**Kick-off: 200 A bushing well for pad-mounted transformers, 35 kV class**

Transformer builders need an insulated socket that takes one winding lead through the wall of an oil-filled tank. Outside, a line crew screws in a rubber bushing insert and plugs a cable elbow onto it. We expect to sell 100,000 a year. This is a mid-priced utility part: cost matters, but a leak or flashover costs a transformer.

**Ratings (IEEE 386):** 21.1 kV to earth, 200 A, 60 Hz; 150 kV impulse; 50 kV for one minute; no corona at 26 kV; 10 kA for 0.17 s and 3.5 kA for 3 s.

**It must fit**
- Tank: a 65 mm hole and three welded 3/8-16 studs, 120° apart on any circle from 111 to 119 mm. Weld fillets reach 11 mm across and 1 mm high. Nuts are set to 9 N·m.
- Insert: a cavity 44.4 mm across at the mouth and 38.1 mm at 70 mm deep; a contact face 53.1 mm deep; a male 3/8-16 thread standing 14 mm above that face. The insert's conductive cuff grips an outside of 67 to 68 mm. Its wire bail hooks on at two opposite points.
- Lead: a ring lug on a 3/8-16 thread, under oil.

**Targets**
- At most 40 mm outside the tank wall with the shipping cover on, and 95 mm inside.
- At most 400 g, cover included.
- Withstands an insert tightened to 20 N·m and an 890 N pull from an elbow.
- A damaged insert thread can be replaced from outside with hand tools, without draining oil. It stays put when an insert is unscrewed. Overtightening must not harm anything sealed in.
- No oil leaks in service.
- The outside is earthed, with under 5,000 ohm from cuff to tank.
- The cover comes off by hand at 5 to 50 N.

We mould, cast, press, machine, weld, plate and paint in house, and buy formed metal, rubber goods and standard hardware from the usual suppliers.

**Design reasoning**

Depths are in millimetres behind the mouth.

## What the well has to carry

- **Nuts:** 9 N·m on a 3/8-16 stud gives 9 / (0.2 × 0.0095) = 4.7 kN at each corner.
- **Insert:** 20 N·m on the contact thread. The replaceable contact must be set tighter than that, so I set it to 27 N·m. The copper behind it must not turn at 27 N·m.
- **Elbow:** 890 N outward along the axis.
- **Oil:** two leak paths, one round the tank hole and one along the conductor.

## Main choices

| Question | Chosen | Alternative | Why it loses |
|---|---|---|---|
| Holding to the tank | Triangular flange, part of the insulator | Round well under a 3 mm steel clamp plate | The plate weighs 5,250 mm² × 3 × 7.85 g/cm³ = 124 g. The plastic ears it replaces weigh under 65 g even if solid, so 355 g becomes over 410 g |
| Wall between cavity and neck | Two thin walls with oil between | One solid wall, 11 thick | Cooling time rises with thickness squared, about 11 times that of a 3.3 wall, and thick sections form voids |
| Conductor in the insulator | Moulded in | Bolted through with seal, washer and nut | These add about 15 behind the hub: 99 inside the tank against 95 allowed |
| Replaceable thread | Capped stud on a larger post | Double-ended 3/8-16 stud in a tapped conductor | Equal threads release at similar torque, so the stud may leave with the insert |
| Pulling the cover | Fin inside a recess | Handle in front of the rim | A 20 finger-hold reaches 55 from the wall against 40 allowed |

## Meeting the tank wall

The flange runs from 19.6 to 33.3 deep. Its slots are 16.8 × 11.4. A 9.5 stud has 0.9 of side play, and both the 111 and the 119 circle fit. Reliefs of 18.5 diameter clear the welds. Twelve ribs end on a 63.5 circle and centre the well in the 65 hole.

A nitrile ring 5 thick sits in a groove 3.2 deep. Twelve feet, 0.4 high, stop the flange on the wall, leaving 3.6 for the ring: 28% squeeze. The ring fills 28 / 33.5 = 84% of the groove.

## Insulation in layers

From the cavity outward there is a 3.3 cup wall, 4 to 7 of oil, about 3 of outer wall, then the earthed screen. Inside the cavity, the path along the rubber from the boss's opening to the mouth is 3.8 + 13 + 10 + 70, about 97. Under oil, bare copper at the hub's end is √(55² + 27²) = 61 from the hole's edge at the wall's outer face. The wall's thickness comes off the 55.

The stud stands in a bore with 0.5 of air round its barrel. With live copper on one side and plastic on the other, that air could discharge. A brass sleeve on the conductor lines the bore, so both sides are at line voltage. Its mouth is rounded and lies 1 below the boss's top.

## A stud that comes out, copper that stays

The conductor ends in a 7/16-14 post. The stud screws over it and seats at 72.4. A 5/8 in hexagon just above the boss takes a socket, and the stud is free after (70.2 − 61.8) / 1.81 = 4.6 turns. A nylon pellet in the post grips its thread.

The stud's neck is 7.5 across with a 2.8 hexagonal hole, leaving 37 mm². It is the weakest section, meant to break before the copper behind it is harmed. A 7/64 in key then backs the tip out of the insert. Setting torque enters through the hexagon and bypasses the neck.

A knurl of 15 diameter with 3.6 of straight length is there to keep the conductor from turning: 27,000 / (2π × 7.5² × 3.6) = 21 MPa in the plastic. A torque test must show that it holds. An elbow's pull passes through the brim and sleeve to the 1 lip of plastic over the sleeve: 890 / 55 mm² = 16 MPa.

## Sealing along the copper

An O-ring that is moulded over gets no squeeze. I coat the brim, knurl and stem with an oil-proof bonding sealant that cures against the melt. Two grooves 0.2 deep keep it from being washed off the stem.

## The earthed outside

Painting finished wells would mean masking the cavity and tabs, and a bad coat would scrap the copper too. A separate collar, 1.3 thick, is painted and tested first, then loaded in the body's mould. It covers the neck and the flange's front, where the nuts' washers earth it through the studs. Hooks and fins key it in. Its pockets leave about 3 of body behind them.

Six notched tabs at 60° spacing give the bail three directions. Their windows open to the rear, so the mould needs no slides.

## Materials and processes

| Piece | Material | Process | What it asks of the shape |
|---|---|---|---|
| Body | PPS-GF40 | Injection moulded over collar, sleeve and conductor | Axial draft, gate in the thick flange, no parting line on cavity or gasket seat |
| Collar | PPS-GF40, semi-conducting paint | Injection moulded, painted | Even wall, drafted pockets |
| Conductor | Copper ETP | Cold headed; threads and knurl rolled | Steps fall away from the brim; threads stop short of shoulders |
| Sleeve | Brass C260 | Turned from 3/4 in tube | Close bore to fit the core pin |
| Stud | Copper CuCr1Zr | Turned from 5/8 in hexagon bar, broached | Neck serves as thread relief; key hole runs through |
| Gasket | NBR | Cut from 5 sheet by steel-rule die | Sheet faces do the sealing |
| Cap | LDPE | Injection moulded | Thin wall, grip shallow enough to strip |
| Lock pellet, 4 × 3 | Nylon | Bought | Pressed into a 3.9 hole |

PPS takes up little water, resists hot oil and creeps little under the nuts. Cast epoxy would do the electrical job, but its cure holds each mould far longer at 100,000 a year.

## Order of assembly

1. Press the pellet into the post and the sleeve onto the conductor's head; coat the brim, knurl and stem with sealant.
2. Load the warm metal and hot collar in the mould; inject the body.
3. Screw in the stud to 27 N·m.
4. Test for leaks, withstand and corona.
5. Stretch the gasket over its lip and push on the cap.

## Check against the brief

| Target | Verdict |
|---|---|
| 40 outside, 95 inside | Met: 34.9 with cap, 83.9 |
| 400 g | Met: 355 g |
| Tank hole, studs and welds | Met: 63.5 shank, slots and reliefs as above |
| Nuts at 9 N·m | Open; the feet may bed in, and need more area further out |
| Cavity, contact face, thread | Met: 44.4 and 38.1; 53.1; stands 14.1 |
| Cuff, 67 to 68 | Met at nominal size: 67.0 at 3 deep to 67.7 where the ribs begin; nothing to spare at the front edge, so the moulded size is to be checked |
| Bail at opposite points | Met: three pairs |
| Lug on 3/8-16 | Met: 25.6 of thread |
| Voltage and corona | To be tested |
| 200 A | To be tested; 4 A/mm² at the oil terminal, 5.4 if the neck carried everything |
| Fault current | To be tested; the terminal rises about 94 K at 70 A/mm² for 3 s; the neck's rise, at up to 95 A/mm², is still to be worked out |
| Insert at 20 N·m | To be tested; the neck is estimated to yield from 23 N·m |
| 890 N pull | To be tested; 16 MPa in the lip |
| Thread replaced from outside | To be tested; a 5/8 in socket reaches the stud through the cavity, but the knurl must hold the sealed conductor as the stud breaks loose |
| Stud stays with the well | To be tested; estimated release 21 N·m against the insert's 15 |
| Overtightening harms nothing sealed | To be tested; the neck is the weakest section, but its breaking torque has yet to be compared with what post and knurl bear |
| No leaks | To be tested after thermal cycling |
| Under 5,000 ohm | To be tested; estimate 300 ohm |
| Cover at 5 to 50 N | To be tested; estimate 26 N new, 9 N relaxed |
| 100,000 a year at middle cost | Processes suit the volume; not costed |

**Weak spots still open**
- **Feet:** four feet share a nut's 4.7 kN on 38 mm², 124 MPa if evenly and if the gasket carried nothing. But the stud pulls level with the outer pair or beyond it, so those two may take nearly all: about 250 MPa. They may bed in until the flange lands. The gasket is then squeezed 36% and fills 94% of its groove. Larger feet, set further out, must be drawn before release.
- **Neck:** a part meant to break first leaves little margin above 20 N·m. Its diameter is to be settled once its yield and breaking torques are measured.
- **Sealant:** no sum proves its bond, so the leak tests after thermal cycling decide whether it can be released.
- **Collar:** its loading temperature must be set at the tool trial so that it fills its nest.

design.py (build123d, millimetres) builds the pieces and their assembly, and ends with product, the parts list, where each made piece names the folder of its shop programs. Its other words: bodies: what moves as one, the first standing still; joins: how the copies of a body hold; joints: a tree, each at 0 in the pose drawn; after: joints that move first; holds_by: the pair that keeps a setting, or hand, or load; loose: taken away before the rest moves; flexible: thin and springy; stops: copies that meet at the end of a range; order: each copy with the way it comes from, and how far; show: about six seconds of the product at work; stands: false if it is held, hung or bolted down; mounted: what a wall, door or bench holds; comes_out: pulls right out; part_of: the larger machine; yearly: how many are made in a year; spec: the ratings, loads, sizes and flows of such a product; tools: tool points with their payload.

FILE: design.py
"""Tri-clamp bushing well, 200 A, 35 kV class, with removable stud and shipping cap.

In every piece but the lock pellet z is the depth behind the well's mouth, and +x points to a corner of the flange.
"""
from math import cos, radians, sin, tan

from build123d import *


# Depths
FRONT, BACK, TANK_FACE = 19.6, 33.3, 33.7
DATUM, BODY_END, LENGTH = 53.1, 88.9, 117.6
WALL, DRAFT = 3.1, 1

# Cavity and neck: IEEE 386 interface of a 200 A well
MOUTH_R, TROUGH_R, TROUGH_Z = 22.2, 19.05, 70
BOSS_TOP_R, BOSS_R, BOSS_Z = 12.1, 12.7, 57
NECK_R, NECK_DRAFT, COLLAR_Z = 33.5, 2, 3

# Oil side; the ribs are the shank for a pad-mount tank hole of 65
OIL_FLOOR_R, OIL_MOUTH_R = 29.1, 30.7
CUP_END, CUP_ROUND, HUB_R, HUB_BEVEL = 76.4, 6, 12.4, 1.3
RING_R, RING_W = 6.7, 0.8
RIBS, RIB_TIP_T, RIB_ROOT_T = 12, 1.3, 3.8
SHANK_R, SHANK_Z, SHANK_STEP = 31.75, 40.5, 0.8
RIB_KNEE, RIB_END = (26, 77.5), 86.8
POST_R, POST_D, POST_Z = 19.5, 4, 81.2

# Flange; the slots take three 3/8-16 tank studs on circles of 111 to 119
CORNER_R, CORNER_ROUND, SIDE_R, SIDE_ANGLE = 70.3, 2.5, 45.9, 55
SLOT_R, SLOT_L, SLOT_W = 56.8, 16.8, 11.4
BEVEL_R, BEVEL_Z = 59.5, 22.5
RELIEF_D, RELIEF_DEPTH = 18.5, 1.2
FOOT_R, FOOT_L, FOOT_W, FOOT_ANGLES = 10.3, 4.2, 2.6, (95, 122, -95, -122)
EJECTOR_AT, EJECTOR_D, EJECTOR_DEPTH = (45.8, 14.3), 8, 0.1
GATE_ANGLE, GATE_R, GATE_W, GATE_T, GATE_DRAFT = 180, 47.7, 17, 2.5, 9
PAD_R, PAD_W, PAD_H = 43.2, 15, 0.5
SEAT_IN_R, SEAT_OUT_R, SEAT_Z = 32.3, 41.6, 30.1

# Ribbed front of the flange, skinned by the semi-conductive collar
SKIN, RIM = 1.3, 1.4
HOOK_W, HOOK_R, HOOK_Z = 10.6, 69.8, 24.8
POCKET_EDGE = [(57, 10.1), (49.3, 15.6), (45.6, 13.6), (27.8, 26), (30, 29.8)]
POCKET_Z, DEEP_Z, DEEP_R = 25.8, 29, 46
RAMP_Z, RAMP_R, RAMP_W, GAP_W, GAP_PITCH = 13.3, 44.2, 21.8, 2.2, 7.8
SPUR_R, SPUR_W, SPUR_ANGLES = 41.4, 6.2, (30, 60, 90)

# Bail tabs; IN, OUT and SEAM are measured square to the flange's side
TAB_ANGLE, TAB_IN, TAB_OUT, TAB_SEAM = 30, 42.8, 48.9, 41.2
TAB_W, TAB_FOOT_W, TAB_Z, TAB_LEG_Z, TAB_LEG_ROUND = 13, 16.4, 9.7, 31.3, 1
NOTCH_IN, NOTCH_W, WINDOW_IN, WINDOW_W, WINDOW_Z = 46.2, 5.2, 41.8, 3.4, 14.1
ANCHOR_IN, ANCHOR_Y, ANCHOR_Z = 37.8, 6.5, 28.2
TAB_SKEW = SIDE_ANGLE - TAB_ANGLE

# Threads: 3/8-16 UNC at both terminals, 7/16-14 UNC between stud and conductor
TERMINAL_D, TERMINAL_PITCH = 9.525, 25.4 / 16
JOINT_D, JOINT_PITCH = 11.11, 25.4 / 14
TERMINAL_Z, STEM_D, STEM_END, STEM_TAPER, CHAMFER = 92, 11, 89.9, 1, 1.2
DIMPLE_D, DIMPLE_DEPTH = 5.5, 0.3

# Conductor inside the body, and its sleeve of 3/4 in tube. Brim and sleeve make one smooth electrode with
# rounded ends, and the knurl lies behind it, deeper in the plastic
JOINT_Z, JOINT_END, HEAD_Z, BRIM_Z, KNURL_Z, STEM_Z = 61.8, 70.5, 72.4, 77.8, 79.8, 84.2
BRIM_ROUND, KNURL_D, EDGE_ROUND, LEAD_L, LEAD_ANGLE = 1.5, 15, 0.4, 0.6, 20
SLEEVE_Z, SLEEVE_D, SLEEVE_BORE, SLEEVE_GRIP, SLEEVE_ROUND = 58, 19.05, 16.6, 0.04, 0.8
HEAD_D = SLEEVE_BORE + SLEEVE_GRIP

# Shallow ring grooves in the stem keep the sealant that bonds the body to the copper oil-tight
GROOVES_Z, GROOVE_DEPTH, GROOVE_ROUND = (85.8, 87.4), 0.2, 0.6

# Nylon pellet that locks the 7/16-14 thread; it stands level with the post's crests, so that the stud's crests
# bite 0.9 into it
PELLET_Z, PELLET_D, PELLET_L, PELLET_HOLE, PELLET_PROUD, PELLET_POINT = 66.2, 4, 3, 3.9, 0.04, 118

# Removable stud. A 5/8 in socket sets and frees it; the 7/64 in key only backs a broken tip out of the insert,
# and the neck is meant to break before the conductor is harmed
STUD_Z, STUD_NECK_Z, STUD_NECK_D, STUD_NECK_ROUND = 39, 50.6, 7.5, 0.6
HEX_AF, HEX_T, HEX_BEVEL, BARREL_D = 15.875, 3.5, 30, 15.6
TAP_DRILL_D, TAP_DRILL_Z, TAP_Z, DRILL_POINT = 9.35, 56.2, 59, 140
COUNTERBORE_D, COUNTERBORE_Z = 11.5, 70.2
KEY_AF, KEY_RELIEF_D, KEY_Z = 2.8, 3.3, 47

# Tank gasket at its free size; it is stretched over its seat's inner lip
GASKET_BORE, GASKET_W, GASKET_T = 64, 5.6, 5

# Shipping cap
CAP_T, SKIRT_Z, LIP_R, CAP_RIB_R, CAP_RIB_D, CAP_RIB_Z = 1.2, 11, 35.5, 33.6, 4.4, -1.1
CONE_TOP_R, CONE_FLOOR_R, CONE_Z = 20, 6.5, 31
FIN_W, FIN_ROOT, FIN_T, FIN_ROOT_T, BEAD_D, BEAD_DRAFT = 7.6, (8.4, 27), 1.5, 2.2, 2.6, 0.6
CONE_T, CAP_PLAY, GRIP, GRIP_Z, GRIP_W, VENT_ANGLE = 0.8, 0.1, 0.3, 9.5, 2, 10

AXIS_HEIGHT = 47.5


def lean(height, angle=DRAFT):
    """How far a drafted wall moves over its height."""
    return height * tan(radians(angle))


def drafted(sketch, start, end, angle=DRAFT):
    """A prism that has the sketch's size at depth start, and narrows toward depth end."""
    neutral = Plane((0, 0, start), z_dir=(0, 0, end - start))
    with BuildPart() as prism:
        with BuildSketch(Plane.XY.offset(start)):
            add(sketch)
        extrude(amount=end - start)
        draft(prism.faces().filter_by(Plane.XY, reverse=True), neutral, angle)
    return prism.part


def round_off(builder, *corners):
    """Fillets a sketch's corners, each given as (x, y, radius)."""
    for x, y, radius in corners:
        fillet(builder.vertices().sort_by_distance((x, y, 0))[0], radius)


def three(shape, start=0):
    """One copy for each corner."""
    return [shape.rotate(Axis.Z, start + angle) for angle in (0, 120, 240)]


def at_tabs(shape):
    """One copy at each bail tab, mirrored about the corners."""
    return three(shape, TAB_ANGLE) + three(shape.mirror(Plane.XZ), -TAB_ANGLE)


def symmetric(*half):
    """A whole outline from its right half."""
    return [*half] + [(-x, y) for x, y in reversed(half)]


def all_round(*half):
    """A three-cornered outline from the points between a corner and the middle of a side."""
    corner = [(x, -y) for x, y in reversed(half)] + [*half]
    return [Vector(point).rotate(Axis.Z, angle) for angle in (0, 120, 240) for point in corner]


def tab_band(inner, outer, left, right, radius=0.4):
    """A parallelogram with two sides along the flange's edge and two along the tab's radius."""
    skew = radians(TAB_SKEW)
    corners = (inner, left), (outer, left), (outer, right), (inner, right)
    with BuildSketch() as band:
        Polygon(*[((n - y * sin(skew)) / cos(skew), y) for n, y in corners], align=None)
        if radius:
            fillet(band.vertices(), radius)
    return band.sketch


def flange_outline(inset=0):
    side_r, corner_r, angle = SIDE_R - inset, CORNER_R - inset, radians(SIDE_ANGLE)
    tip = corner_r, (side_r - corner_r * cos(angle)) / sin(angle)
    with BuildSketch() as outline:
        Polygon(*all_round(tip, (side_r * cos(angle), side_r * sin(angle))), align=None)
        fillet(outline.vertices().sort_by_distance((0, 0, 0))[-6:], CORNER_ROUND - inset)
        Circle(side_r)
    return outline.sketch


def collar_outline():
    """The seam between collar and body, which passes inside the tabs and the gate pad."""
    with BuildSketch() as outline:
        add(flange_outline(RIM))
        add(at_tabs(tab_band(TAB_SEAM, TAB_OUT, -TAB_FOOT_W / 2, TAB_FOOT_W / 2, 1)), mode=Mode.SUBTRACT)
        with PolarLocations(GATE_R, 1, GATE_ANGLE):
            Rectangle(2 * (GATE_R - PAD_R), GATE_W, mode=Mode.SUBTRACT)
    return outline.sketch


def front_rib(width, foot_r, end_r, inset):
    """A drafted rib that slopes from the neck down to the flange's front, and runs on level with it."""
    top, level, floor = RAMP_Z + inset, FRONT + inset, DEEP_Z + inset
    with BuildPart() as rib:
        with BuildSketch(Plane.XZ):
            Polygon((OIL_MOUTH_R, floor), (OIL_MOUTH_R, top), (NECK_R - inset / 3, top),
                    (foot_r - inset / 3, level), (end_r, level), (end_r, floor), align=None)
        extrude(amount=width, both=True)
        with BuildSketch(Plane.YZ):
            Polygon(*symmetric(*[(width / 2 - inset + lean(z - FRONT), z) for z in (0, BACK)]), align=None)
        extrude(amount=end_r, mode=Mode.INTERSECT)
    return rib.part


def ribbed_front(inset):
    """All that lies behind the collar's outer face (inset 0) or behind its inner face (inset SKIN)."""
    with BuildSketch() as edge:
        Polygon(*all_round(*POCKET_EDGE), align=None)
        if inset:
            offset(amount=inset, kind=Kind.INTERSECTION)
        fillet(edge.vertices().sort_by_distance((0, 0, 0))[:6], 2.5 - inset)
        fillet([v for v in edge.vertices() if SPUR_R < Vector(v).length < SLOT_R], 0.8)
    with BuildSketch() as gap:
        RectangleRounded(2 * (RAMP_R + inset), GAP_W + 2 * inset, 0.5 + inset)
    with BuildSketch() as neck:
        Circle(NECK_R - inset)
    with BuildPart() as pocket:
        add(drafted(edge.sketch, FRONT, DEEP_Z + inset))
        fillet(pocket.edges().group_by(Axis.Z)[-1], 0.5)
        with BuildSketch(Plane.XZ) as step:  # the floor is higher over the gasket's seat
            r, z = DEEP_R - inset, POCKET_Z + inset
            Polygon((0, z), (r, z), (r + lean(BACK - z), BACK), (0, BACK), align=None)
            round_off(step, (r, z, 1))
        revolve(axis=Axis.Z, mode=Mode.SUBTRACT)
    with BuildPart() as ramp:  # a slot's pad and its three ribs
        add(front_rib(RAMP_W, RAMP_R, CORNER_R, inset))
        with GridLocations(0, GAP_PITCH, 1, 2):
            add(drafted(gap.sketch, POCKET_Z + inset, 0, -DRAFT), mode=Mode.SUBTRACT)
    with BuildPart() as front:
        with BuildSketch(Plane.XY.offset(FRONT + inset)):
            Circle(2 * SIDE_R)
        extrude(amount=BACK - FRONT - inset)
        add(pocket.part, mode=Mode.SUBTRACT)
        add(drafted(neck.sketch, COLLAR_Z, SEAT_Z, -NECK_DRAFT))
        add(three(ramp.part))
        for angle in SPUR_ANGLES:
            add(three(front_rib(SPUR_W, SPUR_R, DEEP_R, inset), angle))
    return front.part


def corner_hooks(reach):
    """The collar's lips, which turn back over the three corners."""
    with BuildSketch() as hook:
        with Locations((HOOK_R - SKIN, 0)):
            Rectangle(reach, HOOK_W, align=(Align.MIN, Align.CENTER))
    return three(drafted(hook.sketch, FRONT, HOOK_Z))


def anchors():
    """The collar's fins, which key it into the body and part the thick lands beside the tabs."""
    fins = [tab_band(ANCHOR_IN, TAB_SEAM, y - SKIN / 2, y + SKIN / 2, 0) for y in (-ANCHOR_Y, ANCHOR_Y)]
    return [copy for fin in fins for copy in at_tabs(drafted(fin, FRONT + SKIN, ANCHOR_Z))]


def stud_slots():
    with BuildSketch() as slot:
        with Locations((SLOT_R, 0)):
            SlotOverall(SLOT_L, SLOT_W)
    return three(drafted(slot.sketch, FRONT, TANK_FACE, -DRAFT))


def bail_tabs():
    """Six notched posts, each on two legs that run down the flange's edge."""
    height, foot = FRONT - TAB_Z, TAB_FOOT_W / 2
    with BuildPart() as tab:
        with BuildSketch(Plane.YZ) as face:
            Polygon(*symmetric((TAB_W / 2 - lean(height), TAB_Z), (TAB_W / 2, FRONT), (foot, FRONT), (foot, BACK)),
                    align=None)
            fillet(face.vertices().sort_by(Axis.X)[2:-2], 0.9)
        extrude(amount=CORNER_R)
        add(drafted(tab_band(TAB_IN, TAB_OUT, -TAB_W, TAB_W), FRONT, TAB_Z, 2), mode=Mode.INTERSECT)
        for inner, outer in (NOTCH_IN, CORNER_R), (NECK_R, TAB_IN + 0.2):
            add(drafted(tab_band(inner, outer, -NOTCH_W / 2, NOTCH_W / 2), FRONT, TAB_Z, -2), mode=Mode.SUBTRACT)
        for left, right in (NOTCH_W / 2, foot), (-foot, -NOTCH_W / 2):
            leg = drafted(tab_band(TAB_IN, TAB_OUT, left, right, 0), FRONT, TAB_LEG_Z, 3)
            add(leg.fillet(TAB_LEG_ROUND, leg.edges().group_by(Axis.Z)[-1].sort_by(Axis.X)[-1:]))
    return at_tabs(tab.part)


def bail_windows():
    """Arches that reach from the flange's back into the tabs; the bail's hooks go through them."""
    spring = WINDOW_W / 2, WINDOW_Z + WINDOW_W / 2
    with BuildPart() as window:
        with BuildSketch(Plane.YZ):
            with BuildLine():
                sides = Polyline(*symmetric(spring, (NOTCH_W / 2, BACK)))
                ThreePointArc(sides @ 0, (0, WINDOW_Z), sides @ 1)
            make_face()
        extrude(amount=CORNER_R)
        add(drafted(tab_band(WINDOW_IN, TAB_OUT, -TAB_W, TAB_W), BACK, TAB_Z, 2), mode=Mode.INTERSECT)
    return at_tabs(window.part)


def cup_rib():
    with BuildPart() as rib:
        with BuildSketch(Plane.XZ) as side:
            Polygon((MOUTH_R + 1, WALL), (OIL_MOUTH_R, WALL), (SHANK_R, BACK),
                    (SHANK_R - lean(SHANK_Z - BACK), SHANK_Z), (SHANK_R - SHANK_STEP, SHANK_Z + SHANK_STEP),
                    RIB_KNEE, (POST_R + 1, POST_Z), (POST_R - 1.8, POST_Z), (HUB_R - 0.2, RIB_END),
                    (HUB_R - 0.2, CUP_END - 1), (TROUGH_R - 1, CUP_END - 1), (TROUGH_R + 1, TROUGH_Z), align=None)
            round_off(side, (*RIB_KNEE, 5))
        extrude(amount=RIB_ROOT_T, both=True)
        with BuildSketch(Plane.YZ):
            Polygon(*symmetric((RIB_ROOT_T / 2, WALL), (RIB_TIP_T / 2, RIB_END)), align=None)
        extrude(amount=NECK_R, mode=Mode.INTERSECT)
        with Locations((POST_R, 0, POST_Z)):  # ejector post
            height = POST_Z - CUP_END + WALL
            Cone(POST_D / 2 + lean(height), POST_D / 2, height, align=(Align.CENTER, Align.CENTER, Align.MAX))
    return rib.part


def insert_room():
    """The room of conductor and sleeve, with the sleeve's hollow out to the boss's top."""
    with BuildPart() as room:
        add([headed_conductor(), make_sleeve()])
        with BuildSketch(Plane.XY.offset(BOSS_Z)):
            Circle(SLEEVE_BORE / 2)
        extrude(amount=BRIM_Z - BOSS_Z)
    return room.part


def make_body():
    with BuildPart() as edge:
        with BuildSketch():
            add(flange_outline())
        extrude(amount=FRONT)
        add(drafted(flange_outline(), FRONT, BACK))
    with BuildSketch() as gate_lug:
        with PolarLocations((GATE_R + PAD_R) / 2, 1, GATE_ANGLE):
            Rectangle(GATE_R - PAD_R, GATE_W)
    with BuildPart() as body:
        # Flange: a rim round the collar, and the ribbed plate behind it
        with BuildSketch(Plane.XY.offset(FRONT)):
            Circle(2 * SIDE_R)
            add(collar_outline(), mode=Mode.SUBTRACT)
        extrude(amount=SKIN)
        add(ribbed_front(SKIN))
        add(edge.part, mode=Mode.INTERSECT)
        # Oil space, gasket seat and corner bevels
        with BuildSketch(Plane.XZ) as oil:
            Polygon((0, 0), (MOUTH_R + 1, 0), (MOUTH_R + 1, WALL), (OIL_FLOOR_R, WALL), (OIL_MOUTH_R, BACK), (0, BACK),
                    align=None)
            round_off(oil, (OIL_FLOOR_R, WALL, 0.8))
            with Locations(((SEAT_IN_R + SEAT_OUT_R) / 2, BACK)):
                RectangleRounded(SEAT_OUT_R - SEAT_IN_R, 2 * (BACK - SEAT_Z), 0.8)
            Polygon((BEVEL_R, BACK), (CORNER_R + 1, BEVEL_Z), (CORNER_R + 1, BACK), align=None)
        revolve(axis=Axis.Z, mode=Mode.SUBTRACT)
        # Mouth, cup, boss and hub
        with BuildSketch(Plane.XZ) as cup:
            with BuildLine():
                walls = Polyline((TROUGH_R, TROUGH_Z), (MOUTH_R, 0), (NECK_R - lean(COLLAR_Z, NECK_DRAFT), 0),
                                 (NECK_R, COLLAR_Z), (OIL_MOUTH_R, COLLAR_Z), (OIL_MOUTH_R, WALL),
                                 (MOUTH_R + WALL, WALL), (TROUGH_R + WALL, CUP_END),
                                 (HUB_R + lean(BODY_END - CUP_END), CUP_END), (HUB_R, BODY_END - HUB_BEVEL),
                                 (HUB_R - HUB_BEVEL, BODY_END), (0, BODY_END), (0, BOSS_Z), (BOSS_TOP_R, BOSS_Z),
                                 (BOSS_R, TROUGH_Z))
                TangentArc(walls @ 1, walls @ 0, tangent=walls % 1)
            make_face()
            round_off(cup, (MOUTH_R, 0, 1.5), (NECK_R, 0, 2.5), (TROUGH_R + WALL, CUP_END, CUP_ROUND),
                      (HUB_R, CUP_END, 0.8), (BOSS_TOP_R, BOSS_Z, 1), (MOUTH_R + WALL, WALL, 0.8))
            with Locations((RING_R, BODY_END)):
                Circle(RING_W / 2, mode=Mode.SUBTRACT)
        revolve(axis=Axis.Z)
        with PolarLocations(0, RIBS, 180 / RIBS):
            add(cup_rib())
        add(bail_tabs())
        add(bail_windows(), mode=Mode.SUBTRACT)
        # Gate lug and its pad
        with BuildSketch(Plane.XY.offset(FRONT)):
            add(gate_lug.sketch)
        extrude(amount=GATE_T)
        add(drafted(gate_lug.sketch, FRONT + GATE_T, BACK, GATE_DRAFT))
        with BuildSketch(Plane.XY.offset(FRONT)) as pad:
            with PolarLocations((GATE_R + PAD_R) / 2, 1, GATE_ANGLE):
                Rectangle(GATE_R - PAD_R, PAD_W)
            fillet(pad.vertices().sort_by_distance((0, 0, 0))[:2], 1.5)
        extrude(amount=-PAD_H)
        # Feet land on the tank wall when the gasket is squeezed by 28%
        with BuildSketch(Plane.XY.offset(BACK)):
            for angle in FOOT_ANGLES:
                with PolarLocations(SLOT_R, 3), PolarLocations(FOOT_R, 1, angle):
                    SlotOverall(FOOT_L, FOOT_W, rotation=90)
        extrude(amount=TANK_FACE - BACK)
        # Reliefs for the tank studs' welds, and ejector marks
        with Locations((0, 0, BACK)):
            with PolarLocations(SLOT_R, 3):
                Hole(RELIEF_D / 2, RELIEF_DEPTH)
            with Locations(*all_round(EJECTOR_AT)):
                Hole(EJECTOR_D / 2, EJECTOR_DEPTH)
        add([*stud_slots(), *corner_hooks(WALL), *anchors(), insert_room()], mode=Mode.SUBTRACT)
    return body.part


def make_collar():
    with BuildPart() as collar:
        with BuildSketch():
            add(collar_outline())
        extrude(amount=BACK - SKIN)
        add(ribbed_front(0), mode=Mode.INTERSECT)
        add(ribbed_front(SKIN), mode=Mode.SUBTRACT)
        add(stud_slots(), mode=Mode.SUBTRACT)
        add(corner_hooks(SKIN) + anchors())
    return collar.part


def blank_r(d, pitch):
    """Radius of the blank on which a thread is rolled."""
    return round((d - 0.65 * pitch) / 2, 2)


def headed_conductor():
    """The knurl stops it turning in the body, and brim and sleeve hold it both ways."""
    joint_r, terminal_r = blank_r(JOINT_D, JOINT_PITCH), blank_r(TERMINAL_D, TERMINAL_PITCH)
    steps = (KNURL_D / 2, KNURL_Z), (KNURL_D / 2, STEM_Z), (STEM_D / 2, STEM_Z)
    with BuildPart() as conductor:
        with BuildSketch(Plane.XZ) as half:
            Polygon((0, JOINT_Z), (JOINT_D / 2, JOINT_Z), (JOINT_D / 2, JOINT_END), (joint_r, JOINT_END),
                    (joint_r, HEAD_Z), (HEAD_D / 2 - lean(LEAD_L, LEAD_ANGLE), HEAD_Z), (HEAD_D / 2, HEAD_Z + LEAD_L),
                    (HEAD_D / 2, BRIM_Z), (SLEEVE_D / 2, BRIM_Z), (SLEEVE_D / 2, KNURL_Z), *steps,
                    (STEM_D / 2, STEM_END), (terminal_r, STEM_END + STEM_TAPER), (terminal_r, TERMINAL_Z),
                    (TERMINAL_D / 2, TERMINAL_Z), (TERMINAL_D / 2, LENGTH), (DIMPLE_D / 2, LENGTH),
                    (0, LENGTH - DIMPLE_DEPTH), align=None)
            chamfer([half.vertices().group_by(Axis.Y)[end].sort_by(Axis.X)[-1] for end in (0, -1)], CHAMFER)
            round_off(half, (SLEEVE_D / 2, KNURL_Z, BRIM_ROUND),
                      *[(*corner, EDGE_ROUND) for corner in ((joint_r, HEAD_Z), *steps)])
            with Locations(*[(STEM_D / 2 - GROOVE_DEPTH + GROOVE_ROUND, z) for z in GROOVES_Z]):
                Circle(GROOVE_ROUND, mode=Mode.SUBTRACT)
        revolve(axis=Axis.Z)
    return conductor.part


def pellet_floor():
    """The floor of the cross hole in the conductor's post."""
    return Plane((JOINT_D / 2 + PELLET_PROUD - PELLET_L, 0, PELLET_Z), z_dir=(1, 0, 0))


def pellet_plug(diameter):
    """A round that ends in a drill's point below z = 0."""
    with BuildPart() as plug:
        with BuildSketch(Plane.XZ):
            Polygon((0, -lean(diameter / 2, 90 - PELLET_POINT / 2)), (diameter / 2, 0), (diameter / 2, JOINT_D / 2),
                    (0, JOINT_D / 2), align=None)
        revolve(axis=Axis.Z)
    return plug.part


def make_conductor():
    with BuildPart() as conductor:
        add(headed_conductor())
        add(pellet_floor() * pellet_plug(PELLET_HOLE), mode=Mode.SUBTRACT)
    return conductor.part


def make_lock_pellet():
    """As pressed home."""
    with BuildPart() as pellet:
        add(pellet_plug(PELLET_D))
        with Locations((0, 0, PELLET_L - JOINT_D / 2)):
            Sphere(JOINT_D / 2, rotation=(0, 90, 0), mode=Mode.INTERSECT)
    return pellet.part


def make_sleeve():
    with BuildPart() as sleeve:
        with BuildSketch(Plane.XY.offset(SLEEVE_Z)):
            Circle(SLEEVE_D / 2)
            Circle(SLEEVE_BORE / 2, mode=Mode.SUBTRACT)
        extrude(amount=BRIM_Z - SLEEVE_Z)
        fillet(sleeve.edges().group_by(Axis.Z)[0].sort_by(SortBy.RADIUS)[-1], SLEEVE_ROUND)
    return sleeve.part


def make_stud():
    point = 90 - DRILL_POINT / 2
    corner_r = HEX_AF / 2 + 1.5
    bevel = lean(corner_r - BARREL_D / 2, HEX_BEVEL)
    with BuildPart() as stud:
        with BuildSketch(Plane.XZ) as half:
            Polygon((KEY_RELIEF_D / 2, STUD_Z), (TERMINAL_D / 2 - CHAMFER, STUD_Z), (TERMINAL_D / 2, STUD_Z + CHAMFER),
                    (TERMINAL_D / 2, STUD_NECK_Z), (STUD_NECK_D / 2, STUD_NECK_Z), (STUD_NECK_D / 2, DATUM),
                    (BARREL_D / 2, DATUM), (corner_r, DATUM + bevel), (corner_r, DATUM + HEX_T),
                    (BARREL_D / 2, DATUM + HEX_T), (BARREL_D / 2, HEAD_Z), (COUNTERBORE_D / 2, HEAD_Z),
                    (COUNTERBORE_D / 2, COUNTERBORE_Z), (JOINT_D / 2, COUNTERBORE_Z), (JOINT_D / 2, TAP_Z),
                    (TAP_DRILL_D / 2, TAP_Z), (TAP_DRILL_D / 2, TAP_DRILL_Z),
                    (0, TAP_DRILL_Z - lean(TAP_DRILL_D / 2, point)), (0, KEY_Z + lean(KEY_RELIEF_D / 2, point)),
                    (KEY_RELIEF_D / 2, KEY_Z), align=None)
            round_off(half, *[(STUD_NECK_D / 2, z, STUD_NECK_ROUND) for z in (STUD_NECK_Z, DATUM)])
        revolve(axis=Axis.Z)
        with BuildSketch(Plane.XY.offset(STUD_Z)):  # the bar's flats, and the key's hole through the neck
            RegularPolygon(HEX_AF / 2, 6, major_radius=False)
            RegularPolygon(KEY_AF / 2, 6, major_radius=False, mode=Mode.SUBTRACT)
        extrude(amount=HEAD_Z - STUD_Z, mode=Mode.INTERSECT)
    return stud.part


def make_gasket():
    with BuildPart() as gasket:
        with BuildSketch(Plane.XY.offset(SEAT_Z)):
            Circle(GASKET_BORE / 2 + GASKET_W)
            Circle(GASKET_BORE / 2, mode=Mode.SUBTRACT)
        extrude(amount=GASKET_T)
    return gasket.part


def make_cap():
    skirt_r = NECK_R + CAP_PLAY
    hem_r = skirt_r + lean(SKIRT_Z, NECK_DRAFT)
    grip_r = NECK_R + lean(GRIP_Z - COLLAR_Z, NECK_DRAFT)
    with BuildSketch() as bead:
        Circle(BEAD_D / 2)
    with BuildPart() as fin:
        with BuildSketch(Plane.XZ):
            Polygon(*symmetric((FIN_W / 2, -CAP_T), FIN_ROOT, (CONE_FLOOR_R, CONE_Z)), align=None)
        extrude(amount=FIN_ROOT_T, both=True)
        with BuildSketch(Plane.YZ):
            Polygon(*symmetric((FIN_T / 2, -CAP_T), (FIN_ROOT_T / 2, CONE_Z)), align=None)
        extrude(amount=CONE_TOP_R, both=True, mode=Mode.INTERSECT)
        with GridLocations(FIN_W, 0, 2, 1):
            add(drafted(bead.sketch, -CAP_T, CONE_Z, -BEAD_DRAFT))
    with BuildPart() as rib:
        Cone(CAP_RIB_D / 2, CAP_RIB_D / 2 + lean(SKIRT_Z, NECK_DRAFT), SKIRT_Z - CAP_RIB_Z)
        fillet(rib.edges().sort_by(Axis.Z)[0], 1)
    with BuildPart() as band:
        with BuildSketch(Plane.XZ):
            Polygon((hem_r, GRIP_Z - 2 * GRIP_W), (grip_r - GRIP, GRIP_Z - GRIP_W), (grip_r - GRIP, GRIP_Z),
                    (hem_r + GRIP, SKIRT_Z - CAP_PLAY), align=None)
        revolve(axis=Axis.Z, revolution_arc=90 - VENT_ANGLE)
    with BuildPart() as cap:
        # Conical recess, rim, and skirt with a lip and four ribs
        with BuildSketch(Plane.XZ) as outside:
            Polygon((0, CONE_Z), (CONE_FLOOR_R, CONE_Z), (CONE_TOP_R, -CAP_T), (skirt_r + CAP_T, -CAP_T),
                    (hem_r + CAP_T, SKIRT_Z - CAP_T), (LIP_R, SKIRT_Z - CAP_T), (LIP_R, CONE_Z + CAP_T),
                    (0, CONE_Z + CAP_T), align=None)
            round_off(outside, (CONE_FLOOR_R, CONE_Z, 0.5), (CONE_TOP_R, -CAP_T, 1), (skirt_r, -CAP_T, 1))
        revolve(axis=Axis.Z)
        with Locations((0, 0, (SKIRT_Z + CAP_RIB_Z) / 2)), PolarLocations(CAP_RIB_R, 4, 45):
            add(rib.part)
        add(fin.part)
        # The hollow
        with BuildSketch(Plane.XZ) as hollow:
            Polygon((CONE_FLOOR_R + CONE_T, CONE_Z + CAP_T), (CONE_TOP_R + CONE_T, 0), (skirt_r, 0),
                    (hem_r, SKIRT_Z), (SIDE_R, SKIRT_Z), (SIDE_R, CONE_Z + CAP_T), align=None)
            fillet(hollow.vertices().group_by(Axis.Y)[0], 0.5)
        revolve(axis=Axis.Z, mode=Mode.SUBTRACT)
        # Four bands grip the collar; the cavity breathes through the gaps between them
        with PolarLocations(0, 4, 45 + VENT_ANGLE / 2):
            add(band.part)
    return cap.part


def depth(z):
    """The point of the well's axis at a depth, in the product's frame."""
    return [0, z, AXIS_HEIGHT]


def thread(male, d, pitch, start, end):
    return {"male": male, "d": d, "pitch": pitch, "from": [0, 0, start], "to": [0, 0, end]}


if __name__ == "__main__":
    on_wall = Plane(depth(0), x_dir=(0, 0, 1), z_dir=(0, 1, 0)).location
    assembly = Compound(children=[
        on_wall * Rot(0, 0, 120) * make_body(),  # Body-1
        on_wall * Rot(0, 0, 120) * make_collar(),  # Collar-1
        on_wall * make_conductor(),  # Conductor-1
        on_wall * make_sleeve(),  # Sleeve-1
        on_wall * pellet_floor().location * make_lock_pellet(),  # Lock pellet-1
        on_wall * make_stud(),  # Stud-1
        on_wall * make_gasket(),  # Gasket-1
        on_wall * make_cap(),  # Cap-1
    ])

OUTWARD, INWARD = [0, -1, 0], [0, 1, 0]
CAP_OFF, STUD_OUT = 90, 7 * 360  # seven turns lift the stud clear of its post
product = {
    "name": "Tri-clamp bushing well",
    "yearly": 100000,
    "part_of": "pad-mounted transformer",
    "stands": False,
    "mounted": ["Body-1"],
    "pieces": {
        "Body": {"folder": "body", "material": "PPS-GF40", "finish": "black plastic"},
        "Collar": {"folder": "collar", "material": "PPS-GF40", "finish": "black semi-conducting paint"},
        # Drawn wire, extruded by 39% or more at both threads and never annealed: it yields at 300 MPa or more
        "Conductor": {"folder": "conductor", "material": "copper ETP", "finish": "copper",
                      "threads": [thread(True, JOINT_D, JOINT_PITCH, JOINT_Z, JOINT_END),
                                  thread(True, TERMINAL_D, TERMINAL_PITCH, LENGTH, TERMINAL_Z)]},
        "Sleeve": {"folder": "sleeve", "material": "brass C260", "finish": "brass"},
        "Lock pellet": {"bought": "nylon 66 thread-locking pellet 4 x 3, MIL-DTL-18240 type N", "material": "PA6",
                        "finish": "blue plastic"},
        "Stud": {"folder": "stud", "material": "copper CuCr1Zr", "finish": "copper",
                 "threads": [thread(False, JOINT_D, JOINT_PITCH, COUNTERBORE_Z, TAP_Z),
                             thread(True, TERMINAL_D, TERMINAL_PITCH, STUD_Z, STUD_NECK_Z)]},
        "Gasket": {"folder": "gasket", "material": "rubber NBR", "finish": "black rubber"},
        "Cap": {"folder": "cap", "material": "LDPE", "finish": "#b02228 plastic", "flexible": True},
    },
    "bodies": {"well": ["Body-1", "Collar-1", "Conductor-1", "Sleeve-1", "Lock pellet-1", "Gasket-1"],
               "stud": ["Stud-1"], "cap": ["Cap-1"]},
    "joins": [["Lock pellet-1", "Conductor-1", "press"], ["Sleeve-1", "Conductor-1", "press"],
              ["Body-1", "Conductor-1", "overmould"], ["Body-1", "Sleeve-1", "overmould"],
              ["Body-1", "Collar-1", "overmould"],
              # It grips the seat's inner lip with 1% of stretch; in service the tank wall clamps it
              ["Gasket-1", "Body-1", "press"]],
    "joints": [
        {"name": "cap", "type": "slide", "on": "well", "moves": "cap", "at": depth(0), "axis": OUTWARD,
         "range": [0, CAP_OFF], "loose": True, "holds_by": ["Cap-1", "Collar-1"]},
        # Set to 27 N m, of which the pellet takes 3; it breaks loose at 21, and an insert set to 20 does so at 15
        {"name": "stud", "type": "screw", "on": "well", "moves": "stud", "at": depth(HEAD_Z), "axis": OUTWARD,
         "pitch": JOINT_PITCH, "range": [0, STUD_OUT], "comes_out": True, "after": {"cap": CAP_OFF},
         "holds_by": ["Lock pellet-1", "Stud-1"]},
    ],
    "stops": [{"joint": "cap", "at": 0, "between": ["Cap-1", "Body-1"]},
              {"joint": "stud", "at": 0, "between": ["Stud-1", "Conductor-1"]}],
    "order": [
        {"put": ["Conductor-1"]},
        {"put": ["Lock pellet-1"], "from": [0, 0, 1], "travel": 10},
        {"put": ["Sleeve-1"], "from": OUTWARD, "travel": 20},
        # Collar and conductor stand apart in the mould, and the body is injected between them
        {"put": ["Collar-1"], "from": OUTWARD, "travel": 20},
        {"put": ["Body-1"], "from": INWARD, "travel": 120},
        {"put": ["Stud-1"], "from": OUTWARD, "travel": 80},
        {"put": ["Gasket-1"], "from": INWARD, "travel": 90},
        {"put": ["Cap-1"], "from": OUTWARD, "travel": 40},
    ],
    "show": [{"move": {"cap": CAP_OFF}, "seconds": 1.2}, {"move": {"stud": STUD_OUT}, "seconds": 2},
             {"move": {"stud": 0}, "seconds": 2}, {"move": {"cap": 0}, "seconds": 1.2}],
    # Volts are to earth; the oil side lies under the transformer's oil; the collar is earthed by the tank studs
    "spec": {"volts": 21100, "amps": 200, "hz": 60, "ka": 10, "bil_kv": 150, "watts_lost": 2, "cooling": "ONAN",
             "grams": 355, "size": [None, LENGTH + CAP_T, None],
             "mates": [["Body-1", "bushing well", depth(TANK_FACE), OUTWARD], ["Body-1", "IEEE 386 200 A well"],
                       ["Stud-1", "3/8-16 UNC"], ["Conductor-1", "3/8-16 UNC"]],
             # The pull that takes an elbow off, and the torque that the stud is set to
             "loads": [{"on": "Stud-1", "newtons": 890, "way": OUTWARD, "at": depth(STUD_Z)},
                       {"joint": "stud", "newton_metres": 27}],
             "swap": {"pull": OUTWARD, "grip": "Stud-1", "release": "stud", "live": False, "tools": True}},
}
